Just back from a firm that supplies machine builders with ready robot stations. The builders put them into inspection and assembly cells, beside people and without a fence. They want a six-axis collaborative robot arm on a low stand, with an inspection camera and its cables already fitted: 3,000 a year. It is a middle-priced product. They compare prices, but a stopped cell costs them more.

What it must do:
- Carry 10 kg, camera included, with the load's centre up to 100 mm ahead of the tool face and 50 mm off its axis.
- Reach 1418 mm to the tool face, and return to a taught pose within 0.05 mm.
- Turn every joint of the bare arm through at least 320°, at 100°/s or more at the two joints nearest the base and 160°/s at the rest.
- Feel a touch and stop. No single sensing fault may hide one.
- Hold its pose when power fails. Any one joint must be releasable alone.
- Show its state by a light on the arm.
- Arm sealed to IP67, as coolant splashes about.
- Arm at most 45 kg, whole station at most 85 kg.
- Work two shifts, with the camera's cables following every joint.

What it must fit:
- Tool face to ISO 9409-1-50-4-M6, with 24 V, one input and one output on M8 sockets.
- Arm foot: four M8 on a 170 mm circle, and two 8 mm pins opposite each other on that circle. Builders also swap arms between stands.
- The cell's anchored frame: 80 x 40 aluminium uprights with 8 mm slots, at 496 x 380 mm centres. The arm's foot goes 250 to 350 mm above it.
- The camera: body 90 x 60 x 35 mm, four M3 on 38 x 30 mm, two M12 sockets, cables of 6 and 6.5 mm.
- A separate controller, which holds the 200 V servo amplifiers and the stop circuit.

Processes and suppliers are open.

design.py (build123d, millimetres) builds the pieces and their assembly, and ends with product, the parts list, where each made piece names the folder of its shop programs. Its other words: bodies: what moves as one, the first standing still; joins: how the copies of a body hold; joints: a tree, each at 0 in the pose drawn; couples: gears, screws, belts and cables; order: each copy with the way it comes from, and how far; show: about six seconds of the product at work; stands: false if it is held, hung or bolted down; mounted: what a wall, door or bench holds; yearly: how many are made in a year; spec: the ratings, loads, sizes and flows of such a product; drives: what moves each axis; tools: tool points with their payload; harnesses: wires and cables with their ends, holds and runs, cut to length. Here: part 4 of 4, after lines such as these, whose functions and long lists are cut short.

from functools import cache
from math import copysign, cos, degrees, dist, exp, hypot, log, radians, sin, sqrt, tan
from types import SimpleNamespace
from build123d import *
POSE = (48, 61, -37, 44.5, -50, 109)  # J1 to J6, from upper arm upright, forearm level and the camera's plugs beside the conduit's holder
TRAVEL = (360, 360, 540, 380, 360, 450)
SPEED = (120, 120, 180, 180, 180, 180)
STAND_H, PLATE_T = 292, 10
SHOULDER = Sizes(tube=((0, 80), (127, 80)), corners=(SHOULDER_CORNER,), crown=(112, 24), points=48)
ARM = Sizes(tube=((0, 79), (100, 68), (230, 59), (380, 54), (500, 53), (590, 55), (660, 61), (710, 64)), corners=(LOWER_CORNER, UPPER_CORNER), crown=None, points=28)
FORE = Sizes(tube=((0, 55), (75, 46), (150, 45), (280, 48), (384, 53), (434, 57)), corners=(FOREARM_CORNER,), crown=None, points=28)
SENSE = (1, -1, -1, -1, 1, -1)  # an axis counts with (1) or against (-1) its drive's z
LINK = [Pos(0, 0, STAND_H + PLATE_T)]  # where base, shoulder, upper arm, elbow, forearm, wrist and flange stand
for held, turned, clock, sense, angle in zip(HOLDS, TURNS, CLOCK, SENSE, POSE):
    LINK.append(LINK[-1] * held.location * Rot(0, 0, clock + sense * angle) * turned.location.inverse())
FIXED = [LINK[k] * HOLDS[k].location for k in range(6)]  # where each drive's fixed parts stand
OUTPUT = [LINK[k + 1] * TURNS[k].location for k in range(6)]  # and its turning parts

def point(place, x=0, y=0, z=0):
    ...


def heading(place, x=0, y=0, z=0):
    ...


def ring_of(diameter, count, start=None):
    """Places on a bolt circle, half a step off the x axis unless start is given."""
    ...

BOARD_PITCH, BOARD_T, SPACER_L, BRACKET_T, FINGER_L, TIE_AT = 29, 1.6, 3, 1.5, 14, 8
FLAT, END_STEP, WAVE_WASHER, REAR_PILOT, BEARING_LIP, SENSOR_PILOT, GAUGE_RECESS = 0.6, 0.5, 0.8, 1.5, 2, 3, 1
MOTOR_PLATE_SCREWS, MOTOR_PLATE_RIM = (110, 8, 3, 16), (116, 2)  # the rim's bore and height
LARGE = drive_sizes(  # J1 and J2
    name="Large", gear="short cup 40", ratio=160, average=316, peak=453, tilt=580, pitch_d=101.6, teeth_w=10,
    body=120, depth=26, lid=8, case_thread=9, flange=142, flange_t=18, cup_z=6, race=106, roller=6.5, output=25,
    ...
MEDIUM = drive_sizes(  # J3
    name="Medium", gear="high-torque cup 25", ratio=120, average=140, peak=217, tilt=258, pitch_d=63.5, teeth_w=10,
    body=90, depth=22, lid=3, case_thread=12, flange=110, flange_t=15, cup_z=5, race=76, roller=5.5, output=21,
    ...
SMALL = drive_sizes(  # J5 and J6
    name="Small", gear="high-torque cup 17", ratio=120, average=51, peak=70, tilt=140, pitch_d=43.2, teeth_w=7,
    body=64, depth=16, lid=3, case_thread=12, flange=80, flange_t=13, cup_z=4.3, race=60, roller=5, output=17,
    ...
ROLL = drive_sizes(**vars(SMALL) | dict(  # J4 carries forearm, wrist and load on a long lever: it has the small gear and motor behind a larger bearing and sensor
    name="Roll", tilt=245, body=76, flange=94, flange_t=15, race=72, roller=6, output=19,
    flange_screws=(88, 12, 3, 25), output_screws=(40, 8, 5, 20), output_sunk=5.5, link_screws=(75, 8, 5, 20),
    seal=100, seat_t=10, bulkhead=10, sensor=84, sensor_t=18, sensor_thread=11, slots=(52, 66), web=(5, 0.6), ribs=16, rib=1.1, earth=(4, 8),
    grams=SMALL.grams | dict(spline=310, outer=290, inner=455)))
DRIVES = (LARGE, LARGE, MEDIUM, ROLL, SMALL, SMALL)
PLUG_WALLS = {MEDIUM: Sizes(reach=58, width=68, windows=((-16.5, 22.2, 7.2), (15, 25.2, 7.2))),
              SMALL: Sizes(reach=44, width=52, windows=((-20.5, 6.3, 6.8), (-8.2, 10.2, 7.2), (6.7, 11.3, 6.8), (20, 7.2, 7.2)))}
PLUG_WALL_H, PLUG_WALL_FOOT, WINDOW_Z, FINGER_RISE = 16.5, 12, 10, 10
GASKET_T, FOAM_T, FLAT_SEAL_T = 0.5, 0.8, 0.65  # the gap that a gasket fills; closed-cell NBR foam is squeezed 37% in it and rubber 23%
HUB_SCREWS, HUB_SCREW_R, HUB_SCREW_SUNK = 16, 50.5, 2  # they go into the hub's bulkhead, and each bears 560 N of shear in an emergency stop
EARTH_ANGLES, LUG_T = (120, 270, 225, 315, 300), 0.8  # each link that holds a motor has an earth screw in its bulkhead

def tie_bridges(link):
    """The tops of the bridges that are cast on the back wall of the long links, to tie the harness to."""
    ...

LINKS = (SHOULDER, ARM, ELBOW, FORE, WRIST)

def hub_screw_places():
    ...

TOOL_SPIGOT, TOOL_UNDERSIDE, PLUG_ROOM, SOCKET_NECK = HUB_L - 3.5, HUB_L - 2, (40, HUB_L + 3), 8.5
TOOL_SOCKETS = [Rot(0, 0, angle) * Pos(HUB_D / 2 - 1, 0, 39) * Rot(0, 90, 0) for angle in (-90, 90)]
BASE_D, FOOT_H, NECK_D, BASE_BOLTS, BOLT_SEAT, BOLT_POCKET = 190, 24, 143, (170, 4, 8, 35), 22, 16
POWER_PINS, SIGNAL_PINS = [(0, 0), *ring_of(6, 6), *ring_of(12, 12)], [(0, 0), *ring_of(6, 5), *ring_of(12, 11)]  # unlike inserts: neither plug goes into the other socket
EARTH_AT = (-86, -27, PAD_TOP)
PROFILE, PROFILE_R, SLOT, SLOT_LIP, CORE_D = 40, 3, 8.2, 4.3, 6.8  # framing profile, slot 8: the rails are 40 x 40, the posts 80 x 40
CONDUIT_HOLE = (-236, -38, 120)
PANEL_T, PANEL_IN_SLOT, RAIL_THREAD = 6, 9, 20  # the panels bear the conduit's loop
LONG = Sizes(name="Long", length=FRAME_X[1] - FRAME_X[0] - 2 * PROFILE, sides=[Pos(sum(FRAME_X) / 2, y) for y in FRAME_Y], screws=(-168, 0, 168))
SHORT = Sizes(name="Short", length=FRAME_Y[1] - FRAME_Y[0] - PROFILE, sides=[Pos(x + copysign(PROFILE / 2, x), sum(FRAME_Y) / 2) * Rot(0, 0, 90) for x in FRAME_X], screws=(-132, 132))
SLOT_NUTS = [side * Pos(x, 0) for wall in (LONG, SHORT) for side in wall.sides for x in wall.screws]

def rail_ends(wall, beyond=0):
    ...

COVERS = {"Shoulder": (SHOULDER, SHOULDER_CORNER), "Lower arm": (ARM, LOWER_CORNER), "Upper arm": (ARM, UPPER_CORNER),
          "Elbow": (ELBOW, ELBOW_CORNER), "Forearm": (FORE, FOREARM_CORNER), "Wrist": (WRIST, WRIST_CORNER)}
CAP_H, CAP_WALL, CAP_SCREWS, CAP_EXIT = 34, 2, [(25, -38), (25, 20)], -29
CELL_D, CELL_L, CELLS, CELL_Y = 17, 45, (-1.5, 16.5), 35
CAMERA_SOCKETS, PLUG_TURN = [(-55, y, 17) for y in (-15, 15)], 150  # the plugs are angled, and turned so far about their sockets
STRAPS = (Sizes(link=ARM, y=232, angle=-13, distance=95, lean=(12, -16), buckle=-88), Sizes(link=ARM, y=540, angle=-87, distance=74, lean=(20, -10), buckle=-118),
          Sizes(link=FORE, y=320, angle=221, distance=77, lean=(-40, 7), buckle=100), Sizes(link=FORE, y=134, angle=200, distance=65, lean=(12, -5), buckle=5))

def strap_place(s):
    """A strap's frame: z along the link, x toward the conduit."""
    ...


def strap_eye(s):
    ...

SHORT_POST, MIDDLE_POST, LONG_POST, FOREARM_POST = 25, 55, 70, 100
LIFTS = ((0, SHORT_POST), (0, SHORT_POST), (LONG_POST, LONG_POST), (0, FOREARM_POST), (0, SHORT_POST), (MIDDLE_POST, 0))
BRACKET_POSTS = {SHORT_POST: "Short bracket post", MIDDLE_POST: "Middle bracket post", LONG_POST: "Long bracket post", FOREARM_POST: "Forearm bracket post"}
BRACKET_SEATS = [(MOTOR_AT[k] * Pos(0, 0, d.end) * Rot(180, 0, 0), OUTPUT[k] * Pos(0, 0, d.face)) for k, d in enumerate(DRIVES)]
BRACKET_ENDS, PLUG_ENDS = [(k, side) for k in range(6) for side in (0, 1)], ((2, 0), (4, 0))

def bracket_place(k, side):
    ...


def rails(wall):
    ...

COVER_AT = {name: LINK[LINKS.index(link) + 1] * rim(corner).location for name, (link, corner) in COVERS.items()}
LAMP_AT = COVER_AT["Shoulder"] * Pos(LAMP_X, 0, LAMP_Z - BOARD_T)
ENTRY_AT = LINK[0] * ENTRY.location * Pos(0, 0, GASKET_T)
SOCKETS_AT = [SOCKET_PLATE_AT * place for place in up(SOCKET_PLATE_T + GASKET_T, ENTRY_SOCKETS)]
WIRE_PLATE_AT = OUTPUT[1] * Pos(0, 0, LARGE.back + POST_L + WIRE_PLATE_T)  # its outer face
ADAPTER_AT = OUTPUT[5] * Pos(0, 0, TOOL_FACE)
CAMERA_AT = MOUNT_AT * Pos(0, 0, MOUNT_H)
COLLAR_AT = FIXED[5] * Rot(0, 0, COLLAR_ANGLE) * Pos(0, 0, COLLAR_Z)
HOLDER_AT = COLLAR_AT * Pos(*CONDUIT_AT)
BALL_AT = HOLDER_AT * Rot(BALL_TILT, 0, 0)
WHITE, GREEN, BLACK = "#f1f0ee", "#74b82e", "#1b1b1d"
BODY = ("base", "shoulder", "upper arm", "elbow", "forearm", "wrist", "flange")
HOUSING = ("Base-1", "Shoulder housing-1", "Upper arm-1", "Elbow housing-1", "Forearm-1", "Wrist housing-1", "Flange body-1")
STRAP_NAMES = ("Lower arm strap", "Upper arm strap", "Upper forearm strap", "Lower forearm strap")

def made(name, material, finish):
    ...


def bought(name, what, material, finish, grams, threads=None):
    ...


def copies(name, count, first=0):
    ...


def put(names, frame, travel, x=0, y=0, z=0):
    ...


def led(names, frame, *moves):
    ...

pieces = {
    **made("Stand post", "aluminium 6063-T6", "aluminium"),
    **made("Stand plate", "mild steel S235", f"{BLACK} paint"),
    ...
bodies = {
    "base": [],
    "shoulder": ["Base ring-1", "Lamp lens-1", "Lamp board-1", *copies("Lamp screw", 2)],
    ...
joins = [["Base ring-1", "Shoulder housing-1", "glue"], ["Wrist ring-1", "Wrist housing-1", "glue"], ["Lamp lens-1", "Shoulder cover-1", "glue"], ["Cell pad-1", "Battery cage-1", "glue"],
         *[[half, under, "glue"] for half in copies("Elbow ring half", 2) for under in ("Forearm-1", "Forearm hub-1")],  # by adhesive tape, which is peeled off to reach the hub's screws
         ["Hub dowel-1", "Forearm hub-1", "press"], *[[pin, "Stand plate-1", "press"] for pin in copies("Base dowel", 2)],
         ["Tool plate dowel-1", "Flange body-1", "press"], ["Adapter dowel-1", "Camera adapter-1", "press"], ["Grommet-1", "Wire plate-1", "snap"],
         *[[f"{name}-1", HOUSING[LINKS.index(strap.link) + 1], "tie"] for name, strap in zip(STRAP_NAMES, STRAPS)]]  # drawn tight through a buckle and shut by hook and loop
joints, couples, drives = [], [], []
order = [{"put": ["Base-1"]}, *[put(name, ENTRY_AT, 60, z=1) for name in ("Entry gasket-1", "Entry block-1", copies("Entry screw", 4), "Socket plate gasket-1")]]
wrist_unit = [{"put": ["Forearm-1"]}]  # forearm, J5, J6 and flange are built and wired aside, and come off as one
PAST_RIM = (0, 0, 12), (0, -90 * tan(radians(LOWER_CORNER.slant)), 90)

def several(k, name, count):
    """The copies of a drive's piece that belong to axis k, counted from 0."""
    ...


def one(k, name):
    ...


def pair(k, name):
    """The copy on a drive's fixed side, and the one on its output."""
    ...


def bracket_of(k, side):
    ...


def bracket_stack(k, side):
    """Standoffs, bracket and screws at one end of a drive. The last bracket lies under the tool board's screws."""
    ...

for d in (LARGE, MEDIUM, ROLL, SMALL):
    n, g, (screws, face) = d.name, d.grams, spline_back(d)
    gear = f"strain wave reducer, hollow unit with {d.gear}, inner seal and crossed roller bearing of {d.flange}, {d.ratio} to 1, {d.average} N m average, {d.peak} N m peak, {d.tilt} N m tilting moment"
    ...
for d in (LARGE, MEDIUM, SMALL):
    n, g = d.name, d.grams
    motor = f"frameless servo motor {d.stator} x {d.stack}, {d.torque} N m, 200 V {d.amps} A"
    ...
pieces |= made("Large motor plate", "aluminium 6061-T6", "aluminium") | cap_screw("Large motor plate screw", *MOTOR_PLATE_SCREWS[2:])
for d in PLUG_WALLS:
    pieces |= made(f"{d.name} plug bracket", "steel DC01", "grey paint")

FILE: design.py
for k, d in enumerate(DRIVES):
    axis, frame, link = f"J{k + 1}", FIXED[k], "Forearm hub-1" if k == 3 else HOUSING[k + 1]
    shaft, case, sensor = one(k, "rotor shaft"), one(k, "motor case"), one(k, "torque sensor")
    inner, outer = several(k, "rotor bearing inner ring", 2), several(k, "rotor bearing outer ring", 2)
    output_screws, link_screws = several(k, "output screw", d.output_screws[1]), several(k, "link screw", d.link_screws[1])
    board, spacers, board_screws = f"Sensor board-{k + 1}", copies("Board spacer", 2, 2 * k), copies("Board screw", 2, 2 * k)
    (seat_dowel, link_dowel), end_rings = pair(k, "dowel"), several(k, "end ring", 2)
    if d is LARGE:
        link_dowel = one(k, "link dowel")
    plate, plate_screws = (several(k, name, count * (d is LARGE)) for name, count in (("motor plate", 1), ("motor plate screw", MOTOR_PLATE_SCREWS[1])))
    rear_stack, front_stack, brake_screws = bracket_stack(k, 0), bracket_stack(k, 1), several(k, "brake screw", d.brake_screws[1])
    pieces |= bought(f"{d.name} gauge foil", f"two strain gauge full bridges on a foil ring {sum(d.slots) / 2:g}, 1000 ohm", "polyimide", "#c8842a plastic", 0.3)
    bodies[f"{axis} rotor"] = [shaft, *inner, *end_rings, *[one(k, name) for name in ("rotor", "wave generator", "snap ring", "brake hub", "brake disc", "encoder ring")]]
    bodies[BODY[k]] += [case, *outer, *sum(rear_stack, []), seat_dowel, *several(k, "flange screw", d.flange_screws[1]), *several(k, "case screw", 4), *brake_screws, *plate, *plate_screws,
                        *[one(k, name) for name in ("circular spline", "output bearing outer ring", "stator", "windings", "rear flange", "wave washer", "shaft seal", "brake", "encoder", "tube bush")]]
    bodies[BODY[k + 1]] += [HOUSING[k + 1], sensor, board, *sum(front_stack, []), link_dowel, *output_screws, *link_screws, *spacers, *board_screws,
                            *[one(k, name) for name in ("flexspline", "inner seal", "output bearing inner ring", "gauge foil", "cable tube", "joint seal")]]
    # Stator, rotor and foil are bonded with epoxy; the hubs on the shaft's flats lie between a stop and an end ring, and retaining compound takes up their play.
    joins += [[one(k, "stator"), case, "glue"], [one(k, "shaft seal"), case, "press"], [one(k, "joint seal"), link, "press"],
              *[[one(k, name), shaft, "glue"] for name in ("rotor", "wave generator", "brake hub", "encoder ring")], *[[ring, shaft, "press"] for ring in inner],
              [one(k, "gauge foil"), sensor, "glue"], [one(k, "cable tube"), sensor, "press"], [one(k, "tube bush"), one(k, "encoder"), "press"],
              [seat_dowel, HOUSING[k], "press"], [link_dowel, sensor, "press"]]
    line = {"type": "hinge", "on": BODY[k], "at": point(frame), "axis": heading(frame, z=SENSE[k])}
    # The ranges are the bare arm's. The controller bars the poses in which links, stand or camera would meet
    joints += [{"name": axis, "moves": BODY[k + 1], **line, "range": [-TRAVEL[k] / 2 - POSE[k], TRAVEL[k] / 2 - POSE[k]]}, {"name": f"{axis} rotor", "moves": f"{axis} rotor", **line}]
    couples.append({"follows": f"{axis} rotor", "drive": axis, "ratio": -d.ratio, "between": [one(k, "wave generator"), one(k, "flexspline")], "unit": True})
    drives.append({"joint": axis, "by": [one(k, "stator"), one(k, "rotor")], "rated": d.rated, "peak": d.peak, "speed": SPEED[k], "brake": True})
    steps = order if k < 4 else wrist_unit
    on_bench, in_link = [put(names, frame, 20, z=-1) for names in rear_stack], []
    if (k, 0) in PLUG_ENDS:  # a plug bracket is wider than the drive's seat, and comes in through the cover's opening
        on_bench, in_link = on_bench[:-2], [led(rear_stack[-2], bracket_place(k, 0), (0, -9, 0), (0, 0, 60)), on_bench[-1]]
    cam = [put(one(k, "wave generator"), frame, 40, z=1), put(end_rings[0], frame, 20, z=1)]
    gear_on = put([one(k, name) for name in ("circular spline", "flexspline", "inner seal", "output bearing outer ring", "output bearing inner ring")], frame, 40, z=1)
    case_on = put(several(k, "case screw", 4), frame, 100, z=-1)
    gearing = [put(plate, frame, 40, z=1), case_on, *cam, gear_on, put(plate_screws, frame, 80, z=-1)] if plate else [*cam, gear_on, case_on]
    steps += [
        {"group": f"{axis} rear bearing", "steps": [{"put": [one(k, "rear flange")]}, put([inner[1], outer[1]], frame, 20, z=-1)]},
        {"group": f"{axis} rotor set", "steps": [{"put": [shaft]}, put(one(k, "rotor"), frame, 80, z=-1), put([inner[0], outer[0]], frame, 50, z=1),
                                                 put(f"@{axis} rear bearing", frame, 50, z=-1), put(one(k, "snap ring"), frame, 40, z=-1)]},
        {"group": f"{axis} encoder", "steps": [{"put": [one(k, "encoder")]}, put(one(k, "tube bush"), frame, 20, z=1)]},
        {"group": f"{axis} drive", "steps": [
            {"put": [case]}, put([one(k, "stator"), one(k, "windings")], frame, 60, z=-1), put(one(k, "wave washer"), frame, 90, z=-1),
            put(f"@{axis} rotor set", frame, 120, z=-1), put(one(k, "shaft seal"), frame, 40, z=1),
            *gearing, put([one(k, name) for name in ("brake", "brake disc", "brake hub")], frame, 40, z=-1), put(one(k, "encoder ring"), frame, 20, z=-1), put(end_rings[1], frame, 10, z=-1),
            put(f"@{axis} encoder", frame, 20, z=-1), put(brake_screws, frame, 60, z=-1), *on_bench]},
        put(seat_dowel, frame, 10, z=1), put(f"@{axis} drive", frame, 140 + LIFTS[k][0], z=1), put(several(k, "flange screw", d.flange_screws[1]), frame, 50, z=1), *in_link,
        {"group": f"{axis} sensor", "steps": [{"put": [sensor]}, put(one(k, "gauge foil"), frame, 10, z=1), put(one(k, "cable tube"), frame, 30, z=-1), put(link_dowel, frame, 10, z=1)]},
        put(f"@{axis} sensor", frame, 150, z=1), put(output_screws, frame, 30, z=1), *[put(names, frame, 20, z=1) for names in front_stack],
        *[put(name, frame, 30, z=1) for name in (copies("Board spacer", 2, 12), "Tool board-1", copies("Board screw", 2, 12)) if k == 5],
        put(spacers, frame, 20, z=1), put(board, frame, 20, z=1), put(board_screws, frame, 30, z=1),
        {"group": f"{axis} link", "steps": [{"put": [link]}, put(one(k, "joint seal"), frame, 40, z=-1), *([put("Base ring-1", frame, 15, z=-1)] if k == 0 else []),
                                            *([put("Hub O-ring-1", frame, 30, z=1), put("Hub dowel-1", frame, 40, z=1)] if k == 3 else [])]},
        put(f"@{axis} link", frame, 90 + LIFTS[k][1], z=1), put(link_screws, frame, 260, z=1)]
    if k < 5:
        bodies[BODY[k + 1]].append(one(k, "earth screw"))
        steps.append(put(one(k, "earth screw"), frame, 260, z=1))
    if k == 1:
        steps += [put(copies("Standoff", 3), WIRE_PLATE_AT, 150, z=1), led("Wire plate-1", WIRE_PLATE_AT, *PAST_RIM), put(copies("Wire plate screw", 3), WIRE_PLATE_AT, 90, z=1),
                  put("Grommet-1", WIRE_PLATE_AT, 90, z=1)]
    if k == 4:
        steps.append(put("Wrist ring-1", FIXED[5], 30, z=1))

order += [
    {"group": "wrist unit", "steps": wrist_unit}, put("@wrist unit", OUTPUT[3], 140, z=1),
    *[put(name, OUTPUT[3] * place, 25, z=1) for name, place in zip(copies("Hub screw", HUB_SCREWS), hub_screw_places())],
    put("Elbow ring half-1", OUTPUT[3], 70, y=1), put("Elbow ring half-2", OUTPUT[3], 70, y=-1),
    *[put(name, LINK[6] * place, 20, z=1) for name, place in zip(copies("Tool socket seal", 2) + copies("Tool socket", 2), TOOL_SOCKETS * 2)],
    {"group": "sockets", "steps": [{"put": ["Socket plate-1"]}, put(copies("Base socket seal", 2), ENTRY_AT, 20, z=1), put(["Power socket-1", "Signal socket-1"], ENTRY_AT, 20, z=1),
                                   put(copies("Socket nut", 2), ENTRY_AT, 20, z=-1)]},
    put("@sockets", ENTRY_AT, 20, z=1), put(copies("Socket plate screw", 4), ENTRY_AT, 40, z=1),
    {"group": "cage", "steps": [{"put": ["Battery cage-1"]}, put("Cell pad-1", WIRE_PLATE_AT, 25, z=-1)]},
    led(copies("Battery", 2), WIRE_PLATE_AT, *PAST_RIM), led("@cage", WIRE_PLATE_AT, *PAST_RIM), put("Centre cap-1", WIRE_PLATE_AT, 90, z=1),
    put(copies("Cage screw", 6), WIRE_PLATE_AT, 90, z=1),
    put("Tool plate dowel-1", LINK[6], 10, z=1), put("Flange O-ring-1", LINK[6], 10, z=1), put("Tool plate-1", LINK[6], 20, z=1), put(copies("Tool plate screw", 8), LINK[6], 30, z=1)]
lamp = [put("Lamp lens-1", LAMP_AT, 40, z=1), put("Lamp board-1", LAMP_AT, 70, z=-1), put(copies("Lamp screw", 2), LAMP_AT, 80, z=-1)]
screws_used = 0
for name, (link, corner) in COVERS.items():
    screws, limiters = (copies(piece, len(corner.screws), screws_used) for piece in ("Cover screw", "Limiter"))
    screws_used += len(screws)
    pieces |= made(f"{name} cover", "PC-ABS V0", f"{WHITE} plastic") | made(f"{name} gasket", "foam", "black rubber")
    bodies[BODY[LINKS.index(link) + 1]] += [f"{name} cover-1", f"{name} gasket-1", *screws, *limiters]
    joins += [[limiter, f"{name} cover-1", "glue"] for limiter in limiters]
    order += [{"group": f"fitted {name} cover", "steps": [{"put": [f"{name} cover-1"]}, *[put(what, COVER_AT[name], 10, z=-1) for what in (limiters, f"{name} gasket-1")], *lamp * (link is SHOULDER)]},
              *[put(what, COVER_AT[name], 90, z=1) for what in (f"@fitted {name} cover", screws)]]
stand, frame_screws, slot_nuts = [{"put": copies("Stand post", 4)}], iter(copies("Frame screw", 16)), iter(copies("Slot nut", len(SLOT_NUTS)))
for wall in (LONG, SHORT):
    pieces |= made(f"{wall.name} rail", "aluminium 6063-T6", "aluminium") | made(f"{wall.name} panel", "acrylic", "#ececf4 plastic")
    pieces |= bought(f"{wall.name} edging", f"edging strip for slot 8 and panels of {PANEL_T}, {2 * (wall.length + STAND_H - PROFILE)} long", "rubber EPDM", "black rubber", 120)
    for n, place in enumerate(rails(wall)):
        rail, panel, edging = f"{wall.name} rail-{n + 1}", f"{wall.name} panel-{n // 2 + 1}", f"{wall.name} edging-{n // 2 + 1}"
        steps = [{"put": [rail]}, *[put(next(frame_screws), place * end, 30, z=1) for end in rail_ends(wall)]]
        if n % 2:
            steps.append(put([next(slot_nuts) for _ in wall.screws], place, wall.length, x=1))
            stand += [{"group": f"edged {panel}", "steps": [{"put": [panel]}, {"put": [edging], "in_place": "wound"}]}, put(f"@edged {panel}", place, STAND_H, z=1)]
        stand += [{"group": f"fitted {rail}", "steps": steps}, put(f"@fitted {rail}", place, STAND_H + 10, z=1)]
order += [
    {"group": "stand", "steps": [*stand, put("Stand plate-1", LINK[0], 20, z=1), put(copies("Plate screw", len(SLOT_NUTS)), LINK[0], 30, z=1), put(copies("Base dowel", 2), LINK[0], 20, z=1)]},
    *[put(name, LINK[0], 15, z=-1) for name in ("Lid gasket-1", "Base lid-1", copies("Lid screw", 4))], put("Earth screw-1", LINK[0], 15, z=1),
    put("@stand", LINK[0], 20, z=-1),  # it is the arm that is lowered onto the stand
    *[led(name, LINK[0], (0, 0, BASE_BOLTS[3] + 4), (x, y, 0)) for name, (x, y) in zip(copies("Base bolt", 4), ring_of(*BASE_BOLTS[:2]))],
    {"group": "adapter", "steps": [{"put": ["Camera adapter-1"]}, put("Adapter dowel-1", ADAPTER_AT, 10, z=-1)]},
    put("@adapter", ADAPTER_AT, 20, z=1), put(copies("Adapter screw", 4), ADAPTER_AT, 30, z=1), put("Camera guard-1", ADAPTER_AT, 20, z=1),
    {"group": "camera", "steps": [{"put": ["Camera mount-1"]}, put("Camera-1", ADAPTER_AT, 20, z=1), put(copies("Camera screw", 4), ADAPTER_AT, 40, z=-1)]},
    put("@camera", ADAPTER_AT, 110, z=1), put(copies("Mount screw", 4), ADAPTER_AT, 120, z=1), put(["Camera light-1", "Camera diffuser-1"], ADAPTER_AT, 50, z=1),
    {"group": "holder", "steps": [{"put": ["Conduit ball-1"]}, put("Holder half-1", HOLDER_AT, 40, x=-1), put("Holder half-2", HOLDER_AT, 40, x=1),
                                  put("Collar nut-3", HOLDER_AT, 30, x=-1), put("Clamp screw-3", HOLDER_AT, 40, x=1)]},
    {"group": "collar", "steps": [{"put": ["Collar arm-1"]}, put("@holder", COLLAR_AT, 60, x=1), put(copies("Holder screw", 2), COLLAR_AT, 40, z=1), put(copies("Collar nut", 2, 3), COLLAR_AT, 30, z=-1)]},
    put("@collar", COLLAR_AT, 70, x=1), led("Collar cap-1", COLLAR_AT, (-52, 0, 0)), put(copies("Collar nut", 2), COLLAR_AT, 30, x=-1),
    *[led(name, COLLAR_AT, (16, 0, 0), (0, 80 * side, 0)) for name, side in zip(copies("Clamp screw", 2), (-1, 1))],
    *[{"put": [f"{name}-1"], "in_place": "tied"} for name in STRAP_NAMES]]

# ---------------------------------------------------------------- wiring, inside the arm
# All sources, drivers, fuses and the stop circuit are in the controller; its stop button cuts motor and brake supply, and the brakes close.
#   200 V, three phases to each motor, 2.8, 1.8 or 0.7 A and at peak 4, 3 or 1.1 A: one servo amplifier each, by the power socket; its plugs bear 250 V or more
#   earth: an AWG18 trunk (AWG20 through J5) from the power socket through the lug of each link that holds a motor, 0.08 ohm to the wrist, and on to that motor; the base has a lead of its own
#   24 V 0.25 A to each brake by a wire of its own, with a common return: six relays, each fused 0.5 A, or a release unit that frees one axis; by the signal socket
#   the six encoders' own RS-485 line: one request and six replies take 80 us at 8 Mbit/s, so each rotor's angle is read at 8 kHz
#   a second RS-485 line for the twelve torque channels, lamp board and tool board, each on a quartz clock: one request and 14 replies take 0.4 ms at 4 Mbit/s,
#     so all are read at 1 kHz with time for a second try
#   12 V 0.5 A in a chain through encoders and boards: fused 1 A, by the signal socket
#   6 V from the two cells to the encoders' turn counters, which block charging; 3.3 V from each torque channel to its gauge bridge
#   24 V to the tool board and its two sockets: fused 1 A, by the signal socket; on the board each socket has a resetting fuse, and the output a switch that is proof against shorts
#   24 V 0.7 A and Ethernet to the camera: from the work cell's cabinet, through the conduit
# Each earth screw is locked by a toothed washer, which is not drawn
# Each RS-485 line is two loose micro-coaxial cores of 45 ohm, which bear 1600 degrees a metre: 7 x 0.1 strands, foamed PTFE to 0.73, a spiral screen to 0.83, a jacket to 1.1.
# At each plug a solder sleeve joins their screens to one contact; they are earthed in the controller.
# All other wires that share the bundle are fine-stranded and insulated for 600 V. It is wrapped in silicone tape under each tie, which is not drawn
SUPPLY, ANGLE_LINE, TORQUE_LINE = ("+12V", "GND"), ("ENC_A", "ENC_B", "ENC_SCREEN"), ("BUS_A", "BUS_B", "BUS_SCREEN")
BUS = SUPPLY + TORQUE_LINE
BRIDGE = [[f"{net}_{channel}" for net in ("+3V3", "SIG_P", "SIG_N")] + ["GND"] for channel in (1, 2)]
TOOL_PINS = ("TOOL_24V_1", "GND", "TOOL_OUT", "TOOL_24V_2", "GND", "TOOL_IN")
SUPPLY_WIRES = ("AWG26 flex PTFE 600 V orange", "AWG26 flex PTFE 600 V black")
DATA_CORE = {"kind": "1x0.05 screened robot cable", "d": 1.1}
TRUNK_R, DATA_R, WIRE_R, BREAKOUT, TWIST_SLACK = 10, 9, 6, 3, 1  # radii of the bends; from a tie to where the bundle branches; what a span is longer than its gap
BUNDLES = (7.1, 6.7, 6.1, 5.7, 5.1, 3.4)  # across, in each cable tube
PLUG_BACK = {"Nano-Fit": 7, "Micro-Fit": 8, "JST": 3.5, "DF11": 4, "board": 11.6}  # from a socket's mouth, or from the sensor's face, to the wires


def phases(*axes):
    return [f"J{axis} {phase}" for axis in axes for phase in "UVW"]


def brake_nets(*axes):
    return [f"J{axis} BRAKE" for axis in axes] + ["BRAKE-"]


# The arm's harness is in three sections, which part at latching plug pairs, all unlike, in the plug brackets under the upper arm cover and the forearm cover.
# Each is finished and tested on the bench, the first with its socket plate, and is then threaded outward with its plugs on.
SECTION = (0, 0, 1, 1, 2, 2)  # of each axis
PARTINGS = ({"arm motors": ("Micro-Fit 2x7", [*phases(3, 4, 5, 6), "PE", "PE"]),
             "arm signals": ("Micro-Fit 2x8", [*SUPPLY, *ANGLE_LINE, "CELL+", *TORQUE_LINE, "+24V", "GND", *brake_nets(3, 4, 5, 6)])},
            {"J5 power": ("Nano-Fit 2x2", [*phases(5), "PE"]), "wrist data": ("Micro-Fit 2x3", [*ANGLE_LINE, *TORQUE_LINE]),
             "wrist supply": ("Nano-Fit 2x4", [*SUPPLY, "CELL+", "+24V", "GND", *brake_nets(5, 6)]), "J6 power": ("Micro-Fit 2x2", [*phases(6), "PE"])})
harnesses = [{"name": name, "after": step, "ends": {}, "holds": {}, "runs": [], "wires": [], "cables": []}
             for name, step in (("Base harness", one(1, "earth screw")), ("Elbow harness", one(3, "earth screw")), ("Wrist harness", several(5, "link screw", 6)[-1]))]
ends, holds, runs, wires = ([section[key] for section in harnesses] for key in ("ends", "holds", "runs", "wires"))


def socket(copy, by, frame, at, out, row, **more):
    return {"on": copy, "by": by, "at": point(frame, *at), "out": heading(frame, *out), "row": heading(frame, *row), **more}


def hold(frame, at, along, **more):
    return {**more, "at": point(frame, *at), "along": heading(frame, *along)}


def way(frame, *places):
    return [point(frame, *place) for place in places]


def bent(frame, radius, *corners):
    """The length and the way of a run that is led round these corners."""
    line = Wire(FilletPolyline(*corners, radius=radius).edges())
    steps = round(line.length / radius)
    return [round(line.length), *way(frame, *[tuple(line @ (n / steps)) for n in range(1, steps)])]


def turned_back(frame, radius, start, x, y, *ending):
    """From a place on the frame's axis, out to (x, y) and back toward the drive."""
    top = start + radius + 0.1
    return bent(frame, radius, (0, 0, start), (0, 0, top), (x, y, top), *ending)


def on_bridge(link, n, **more):
    k, (x, y) = LINKS.index(link) + 1, tie_bridges(link)[n]
    return hold(LINK[k], (x + 3.1, y, 0), Y, tie=HOUSING[k], **more)


def legs(nets, start, end):
    """The way from (end, pins) outward to (end, pins), cut at each plug pair; there it takes the first free pins of its nets."""
    first, last = (next(n for n, section in enumerate(ends) if name in section) for name, _ in (start, end))
    for n in range(first, last):
        name, free = next((name, free) for name, (_, free) in PARTINGS[n].items() if nets[0] in free)
        pins = [free.index(net) + 1 for net in nets]
        for pin in pins:
            free[pin - 1] = None
        yield n, start, (f"{name} socket", pins)
        start = f"{name} plug", pins
    yield last, start, end


def wire(net, start, end, size, *amps):
    for n, (a, (p,)), (b, (q,)) in legs([net], *[(name, [pin]) for name, pin in (start.split("."), end.split("."))]):
        wires[n].append([net, f"{a}.{p}", f"{b}.{q}", size, *amps])


def data_line(nets, stations):
    """A chain of pairs of screened cores: into pins 3 to 5 of each station, and on from the pins that are named."""
    for start, (end, _) in zip(stations, stations[1:]):
        for n, (a, here), (b, there) in legs(nets, start, (end, (3, 4, 5))):
            cores = [[net, str(p), str(q), colour, 0.05] for net, p, q, colour in zip(nets, here, there, ("white", "green", "drain"))]
            harnesses[n]["cables"] += [{**DATA_CORE, "from": a, "to": b, "cores": part} for part in (cores[:1], cores[1:])]


def plug_pairs(n, bridge, after):
    """Joins section n, from its last tie, to the next in the windows of a plug bracket."""
    k = PLUG_ENDS[n][0]
    frame, wall, fork = bracket_place(k, 0), PLUG_WALLS[DRIVES[k]], TIE_AT + FINGER_RISE + BREAKOUT
    holds[n + 1]["plugs"] = hold(frame, (0, TRUNK_R + 3, fork + TRUNK_R), Y)
    runs[n + 1].append([f"J{k + 1} in", *turned_back(frame, TRUNK_R, fork, 0, TRUNK_R + 3), "plugs"])
    for (x, *_), (name, (housing, _)) in zip(wall.windows, PARTINGS[n].items()):
        for section, start, this, other, side in ((n, bridge, "socket", "plug", 1), (n + 1, "plugs", "plug", "socket", -1)):
            ends[section][f"{name} {this}"] = socket(bracket_of(k, 0), housing, frame, (x, wall.reach, WINDOW_Z), (0, side, 0), X,
                                                     mates=f"{harnesses[section + side]['name']}.{name} {other}", **({"after": after} if side > 0 else {}))
            back = point(frame, x, wall.reach + side * PLUG_BACK[housing.split()[0]], WINDOW_Z)
            runs[section].append([start, round(dist(back, holds[section][start]["at"]) + 3), f"{name} {this}"])


X, Y, Z, DOWN = (1, 0, 0), (0, 1, 0), (0, 0, 1), (0, 0, -1)
for name, pins, place in zip(("power", "signal"), (POWER_PINS, SIGNAL_PINS), SOCKETS_AT):
    ends[0][name] = socket(f"{name.capitalize()} socket-1", "solder", place, (0, 0, -9), DOWN, X, pins={str(n + 1): point(place, u, v, -9) for n, (u, v) in enumerate(pins)})
for k, (d, n) in enumerate(zip(DRIVES, SECTION)):
    axis, (rear, _), front, r = f"J{k + 1}", BRACKET_SEATS[k], OUTPUT[k], d.socket_r
    astern, ahead, board_in = LIFTS[k][0] + TIE_AT + FINGER_RISE * ((k, 0) in PLUG_ENDS), d.face + LIFTS[k][1] + TIE_AT, f"Board screw-{2 * k + 2}"
    aside = (d.bundle - BUNDLES[k]) / 2  # the bundle lies against the brackets' fingers
    holds[n][f"{axis} rear"] = hold(rear, (aside, 0, astern), DOWN, tie=bracket_of(k, 0))
    holds[n][f"{axis} front"] = hold(front, (aside, 0, ahead), Z, tie=bracket_of(k, 1))
    holds[n][f"{axis} in"] = hold(rear, (aside, 0, astern + BREAKOUT), DOWN)
    runs[n] += [[f"{axis} in", BREAKOUT, f"{axis} rear"],  # between the ties the wires lie loose in a braid, which keeps them off tube and brackets as they twist
                {"via": [f"{axis} rear", ahead - d.end + astern + TWIST_SLACK, f"{axis} front"], "cover": "braid"}]
    for name, copy, by, (x, y), radius in (("motor", "windings", d.plug, (0, 1), WIRE_R), ("brake", "brake", "DF11 2x2", (0, -1), WIRE_R), ("encoder", "encoder", "DF11 2x6", (-1, 0), DATA_R)):
        ends[n][f"{axis} {name}"] = socket(one(k, copy), by, rear, (x * r, y * r, -x), Z, (-y, x, 0))
        runs[n].append([f"{axis} in", *turned_back(rear, radius, astern + BREAKOUT, x * r, y * r, (x * r, y * r, PLUG_BACK[by.split()[0]] - x)), f"{axis} {name}"])
    ends[n][f"{axis} sensor"] = {"board": f"Sensor board-{k + 1}", "ref": "J1"}
    plug_x, plug_z, fork, fork_z = -d.board_x - 0.5, d.face + PLUG_BACK["board"], f"{axis} out", ahead + BREAKOUT
    holds[n][fork] = hold(front, (aside, 0, fork_z), Z)
    runs[n].append([f"{axis} front", BREAKOUT, fork])
    if k < 5:
        lug, stud = front * Rot(0, 0, EARTH_ANGLES[k]), d.link_screws[0] / 2
        ends[n][f"{axis} earth"] = socket(one(k, "earth screw"), f"ring M{d.earth[0]}", lug, (stud, 0, d.back), (-1, -0.35, 1), Z, mm2=2.5)  # one barrel for its three wires
    if d is ROLL:  # its long branches are tied to a standoff
        beside_post = 10.5, -18.5, d.face + 55
        holds[n]["J4 post"] = hold(front, beside_post, DOWN, tie=f"{BRACKET_POSTS[FOREARM_POST]}-2")
        runs[n] += [[fork, *turned_back(front, DATA_R, fork_z, 0, -20, beside_post), "J4 post", 60, *way(front, (0, -19, d.face + 38), (-12, -10, d.face + 27)), "J4 sensor"],
                    ["J4 post", 40, *way(lug, (stud - 13, -6, d.back + 20)), "J4 earth"]]
    else:
        runs[n].append([fork, *turned_back(front, min(DATA_R, -plug_x / 2 - 0.1), max(fork_z, plug_z + 1), plug_x, 0, (plug_x, 0, min(ahead, plug_z))), f"{axis} sensor"])
        if k < 5:
            runs[n].append([fork, *turned_back(lug, WIRE_R + 1, fork_z, stud - 12, -4, (stud - 12, -4, d.back + 13), (stud - 7.5, -2.5, d.back + 8.5)), f"{axis} earth"])
    gauge = sum(d.slots) / 4
    for channel, side in ((1, -1), (2, 1)):
        harnesses.append({"name": f"{axis} gauge lead {channel}", "after": board_in,
                          "ends": {"foil": socket(one(k, "gauge foil"), "lead", front, (0, side * gauge, d.face - GAUGE_RECESS + 0.3), Z, X, pitch=1),
                                   "board": {"board": f"Sensor board-{k + 1}", "ref": f"J{channel}1"}},
                          "runs": [{"via": ["foil", gauge + 3, *way(front, (0, side * (gauge - 1), d.face + 11), (14 - d.board_x, side * 20, d.face + 16)), "board"], "cover": "twisted"}],
                          "wires": [[net, f"foil.{p + 1}", f"board.{p + 1}", f"AWG30 PTFE {colour}", 0.01]
                                    for p, (net, colour) in enumerate(zip(BRIDGE[channel - 1], ("red", "green", "white", "black")))]})

ends[0] |= {"earth": {"by": "splice", **hold(LINK[0], (-45, 45, 20), (1, 1, 0))},
            "lamp": {"board": "Lamp board-1", "ref": "J1"},
            "cells": socket("Wire plate-1", "JST SM 2", WIRE_PLATE_AT, (42, 8, 5), (0, -1, 0), X, mates="Battery leads.plug")}
ends[2]["tool"] = {"board": "Tool board-1", "ref": "J1"}
ends[2]["J6 encoder"]["fitted_in_place"] = True  # the one housing that is wider than a tube on its way
holds[0] |= {"entry": hold(ENTRY_AT, (0, 0, -15), DOWN), "plate": hold(WIRE_PLATE_AT, (-28.5, 60, 3.4), (-0.4, 1, 0), tie="Wire plate-1", after="Grommet-1"),
             "cell tie": hold(WIRE_PLATE_AT, (42, -18, 1.2), Y, tie="Wire plate-1", after="Grommet-1"),
             "arm foot": on_bridge(ARM, 0, after="Grommet-1"), "arm head": on_bridge(ARM, 1, after="Grommet-1")}
# The forearm's ties wait in their bridges as open loops. A cord draws the harness through them as the forearm goes onto its hub, and they are pulled tight from the cover's opening.
holds[1] |= {"forearm head": on_bridge(FORE, 0, after="@wrist unit"), "forearm waist": on_bridge(FORE, 1, after="@wrist unit")}
plug_pairs(0, "arm head", bracket_stack(*PLUG_ENDS[0])[-1][-1])
plug_pairs(1, "forearm head", "@wrist unit")

runs[0] += [
    ["power", 52, "entry"], ["signal", 52, "entry"], ["entry", 65, *way(LINK[0], (-62, 12, 30)), "earth"],
    ["entry", 123, *way(LINK[0], (-62, -8, 30), (-47, -34, 16), (-24, -27, 8.5), (-8, -8, 8.5), (-2, -2, 12)), "J1 in"],
    ["J1 out", *bent(LINK[1], TRUNK_R, (0, 30, 0), (0, 19.5, 0), (-22, 19.5, 7), (-22, 0, 0), (0, 0, 0)), "J2 in"],
    ["J2 in", 122, *way(LINK[1], (-9, 0, 6), (-16, 0, 32), (-12, -20, 46), (-8, -28, 24), (-12, -31, 4)), "lamp"],
    {"via": ["J2 out", 124, *way(WIRE_PLATE_AT, (0, 0, -5), (-8, 2, 14), (-24, 16, 14), (CAP_EXIT + 2, 38, 6), (CAP_EXIT + 7, 49, 5)), "plate", 80, "arm foot", 480, "arm head"], "cover": "braid"},
    ["J2 out", 116, *way(WIRE_PLATE_AT, (3, -5, -24), (26, -48, -14), (33, -52, 0), (39, -40, 5)), "cell tie", 16, "cells"]]
runs[1] += [["J3 out", *bent(LINK[3], TRUNK_R, (-38, 0, 0), (-48.5, 0, 0), (-48.5, 8.5, -19), (-16, 8.5, -19), (0, 8.5, 0), (0, 19, 0)), "J4 in"],
            {"via": ["J4 out", 141, "forearm waist", 64.5, "forearm head"], "cover": "braid"}]
runs[2] += [["J5 out", *bent(LINK[5], DATA_R, (28, 0, 0), (18.5, 0, 0), (18.5, -48.5, 0), (0, -48.5, 0), (0, -39, 0)), "J6 in"],
            ["J6 out", 26, *way(OUTPUT[5], (1, 0, SMALL.face + 17), (7.5, 0, SMALL.face + 21), (13, 0, SMALL.face + 19)), "tool"]]

EARTH_WIRE, WRIST_EARTH_WIRE = (f"AWG{size} flex PTFE 600 V green-yellow" for size in (18, 20))
wire("PE", "power.1", "earth.1", EARTH_WIRE)
chain, earth = [("signal", (1, 2))], "earth.1"
for k, d in enumerate(DRIVES):
    axis, size = f"J{k + 1}", f"AWG{22 if d is LARGE else 24 if d is MEDIUM else 26} flex PTFE 600 V"
    for n, (net, colour) in enumerate(zip(phases(k + 1), ("red", "white", "black"))):
        wire(net, f"power.{3 * k + n + 2}", f"{axis} motor.{n + 1}", f"{size} {colour}", d.amps)
    if k:
        wire("PE", earth, f"J{k} earth.1", EARTH_WIRE if k < 5 else WRIST_EARTH_WIRE)
        earth = f"J{k} earth.1"
    wire("PE", earth, f"{axis} motor.4", f"{size} green-yellow")
    wire(f"{axis} BRAKE", f"signal.{k + 11}", f"{axis} brake.1", f"AWG{28 if k < 4 else 26} flex PTFE 600 V yellow", 0.25)
    wire("BRAKE-", f"J{k} brake.4" if k else "signal.17", f"{axis} brake.2", f"AWG{24 if k < 3 else 26} flex PTFE 600 V blue", (6 - k) / 4)
    chain += [(f"{axis} encoder", (7, 8)), (f"{axis} sensor", (9, 8))] + [("lamp", (9, 8))] * (k == 0)
chain.append(("tool", ()))
for (start, pins), (end, _) in zip(chain, chain[1:]):
    for n, pin in enumerate(pins):
        wire(SUPPLY[n], f"{start}.{pin}", f"{end}.{n + 1}", SUPPLY_WIRES[n], 0.5)
data_line(ANGLE_LINE, [("signal", (3, 4, 5))] + [(name, (9, 10, 5)) for name, _ in chain if "encoder" in name])
data_line(TORQUE_LINE, [("signal", (6, 7, 8))] + [(name, (7, 6, 5)) for name, _ in chain[1:] if "encoder" not in name])
for start, k in [("cells.1", 2), *[(f"J{a} encoder.12", b) for a, b in ((2, 1), (3, 4), (4, 5), (5, 6))], ("cells.1", 3)]:
    wire("CELL+", start, f"J{k} encoder.6", "AWG26 flex PTFE 600 V pink", 0.01)
wire("GND", "cells.2", "J2 encoder.11", "AWG28 flex PTFE 600 V grey", 0.01)
wire("+24V", "signal.9", "tool.6", "AWG26 flex PTFE 600 V brown", 1)
wire("GND", "signal.10", "tool.7", "AWG26 flex PTFE 600 V violet", 1)

harnesses += [{
    "name": "Battery leads", "after": "Battery-2",
    "ends": {**{f"cell {n + 1}": socket(f"Battery-{n + 1}", "lead", WIRE_PLATE_AT, (x, CELL_Y + 2, CELL_D), Z, X, pitch=1.5) for n, x in enumerate(CELLS)},
             "plug": socket("Wire plate-1", "JST SM 2", WIRE_PLATE_AT, (42, 8, 5), Y, X, mates="Base harness.cells")},
    "holds": {"fork": hold(WIRE_PLATE_AT, (29, 36, 26), X)},
    "runs": [["cell 1", 39, *way(WIRE_PLATE_AT, (5, 36, 27)), "fork"], ["cell 2", 18, "fork"], ["fork", 36, *way(WIRE_PLATE_AT, (40, 34, 16)), "plug"]],
    "wires": [["CELL+", "cell 1.1", "plug.1", "AWG26 PTFE red", 0.01], ["CELL LINK", "cell 1.2", "cell 2.1", "AWG26 PTFE red", 0.01], ["GND", "cell 2.2", "plug.2", "AWG26 PTFE black", 0.01]]}, {
    "name": "Tool leads", "after": "Tool socket-2",
    "ends": {"outlet": {"board": "Tool board-1", "ref": "J2", "fitted_in_place": True},
             **{f"socket {n + 1}": socket(f"Tool socket-{n + 1}", "solder", LINK[6] * place, (0, 0, GASKET_T - SOCKET_NECK), DOWN, Y, pitch=1.2) for n, place in enumerate(TOOL_SOCKETS)}},
    "runs": [["outlet", 50, *way(LINK[6], (19, 6 * side, 42), (13, 21 * side, 41), (3, 31 * side, 39.5)), f"socket {n + 1}"] for n, side in enumerate((-1, 1))],
    "wires": [[net, f"outlet.{n + 1}", f"socket {n // 3 + 1}.{(1, 3, 4)[n % 3]}", f"AWG26 PTFE {('brown', 'blue', 'black')[n % 3]}", 0.5] for n, net in enumerate(TOOL_PINS)]}, {
    "name": "Earth lead",
    "ends": {"lug": socket("Earth screw-1", "ring M4", LINK[0], EARTH_AT, (-1, -0.2, 0), Z),
             "stand": {"by": "open", "at": point(LINK[0], CONDUIT_HOLE[0] + 6, CONDUIT_HOLE[1] + 18, -PLATE_T), "out": Z}},
    "runs": [["lug", 172, *way(LINK[0], (-150, -32, 60), (-210, -25, 34)), "stand"]],
    "wires": [["PE", "lug.1", "stand.1", "2.5 mm2 green-yellow"]]}, {
    "name": "Dress pack",
    "ends": {"cabinet": {"by": "open", "at": [-147, 9, 15], "out": heading(LINK[0], 8, -3, 6)},
             **{name: socket("Camera-1", "M12 8", CAMERA_AT * Pos(at) * Rot(PLUG_TURN, 0, 0), (0, 0, 0), (-1, 0, 0), Z, keyed=f"{code}-coded", exit=heading(CAMERA_AT * Rot(PLUG_TURN, 0, 0), y=1))
                for name, code, at in zip(("supply", "data"), "AX", CAMERA_SOCKETS)}},
    "holds": {**{f"strap {n + 1}": hold(strap_place(strap) * strap_eye(strap), (0, 0, 0), Z, by=f"{STRAP_NAMES[n]}-1") for n, strap in enumerate(STRAPS)},
              "ball": hold(BALL_AT, (0, 0, 12), Z, by="Conduit ball-1")},
    # The conduit slides in the plate's hole, and draws on a loop inside the stand. The loop over the elbow is as long as J3 and J4 need together
    "runs": [{"via": ["cabinet", 2145, [-60, -25, 80], [-20, -135, 170], [90, -55, 190], [70, 80, 180], [-55, 130, 155], [-200, 115, 180], [-320, 50, 210], [-310, -20, 255],
                      [-245, -55, 300], [-190, -110, 320], [-130, -145, 320], [-50, -170, 320], [40, -175, 320], [140, -150, 335], [250, -70, 435],
                      "strap 1", 327, *way(LINK[2], (-42, 334, 60), (-69, 437, 34)),
                      "strap 2", 1260, *way(LINK[2], (-110, 575, -5), (-115, 620, -35), (-100, 655, -95), (-30, 695, -205), (115, 735, -330)),
                      *way(LINK[4], (-170, 805, 90), (-205, 685, 30), (-200, 585, -5), (-185, 505, -35), (-135, 410, -85)),
                      "strap 3", 195, *way(LINK[4], (-24, 265, -66), (-19, 200, -64)),
                      "strap 4", 685, *way(LINK[4], (-35, 65, -80), (-30, 15, -150), (25, 5, -195), (110, 0, -160), (180, -10, -70), (245, -5, 10), (270, -10, 70)), "ball"],
              "cover": "blue conduit 24.5"},
             ["ball", 405, *way(LINK[6], (-5, -122, 85), (-60, -85, 160), (-85, -35, 180)), "data"],
             ["ball", 430, *way(LINK[6], (-12, -135, 85), (-70, -110, 170), (-90, -55, 205), (-88, -17, 170)), "supply"]],
    "cables": [{"kind": "green Cat6 robot cable", "d": 6.5, "from": "cabinet", "to": "data"}, {"kind": "grey 8x0.25 screened robot cable", "d": 6, "from": "cabinet", "to": "supply", "amps": 0.7}]}]

product = {
    "name": "Six-axis collaborative robot arm, 10 kg, 1418 mm, with inspection camera",
    "yearly": 3000,
    "pieces": pieces, "bodies": bodies, "joins": joins, "joints": joints, "couples": couples, "drives": drives, "order": order, "harnesses": harnesses,
    "tools": [{"on": "Tool plate-1", "at": point(ADAPTER_AT), "payload_kg": 10}],
    "stands": False, "mounted": copies("Stand post", 4),
    "show": [{"move": {"J1": -25, "J2": -25, "J3": 12, "J4": -44, "J5": 20, "J6": 30}, "seconds": 1.5},
             {"move": {"J1": -55, "J2": -12, "J3": 18, "J4": -85, "J5": -10, "J6": 90}, "seconds": 1.5},
             {"move": {"J1": 12, "J2": -18, "J3": 30, "J4": -10, "J5": -20, "J6": -110}, "seconds": 2},
             {"move": {"J1": 0, "J2": 0, "J3": 0, "J4": 0, "J5": 0, "J6": 0}, "seconds": 1.5}],
    "spec": {"grams": 75000, "ip": 67, "mates": [["Tool plate-1", "PCD 50"], ["Base-1", "PCD 170"]]},
}
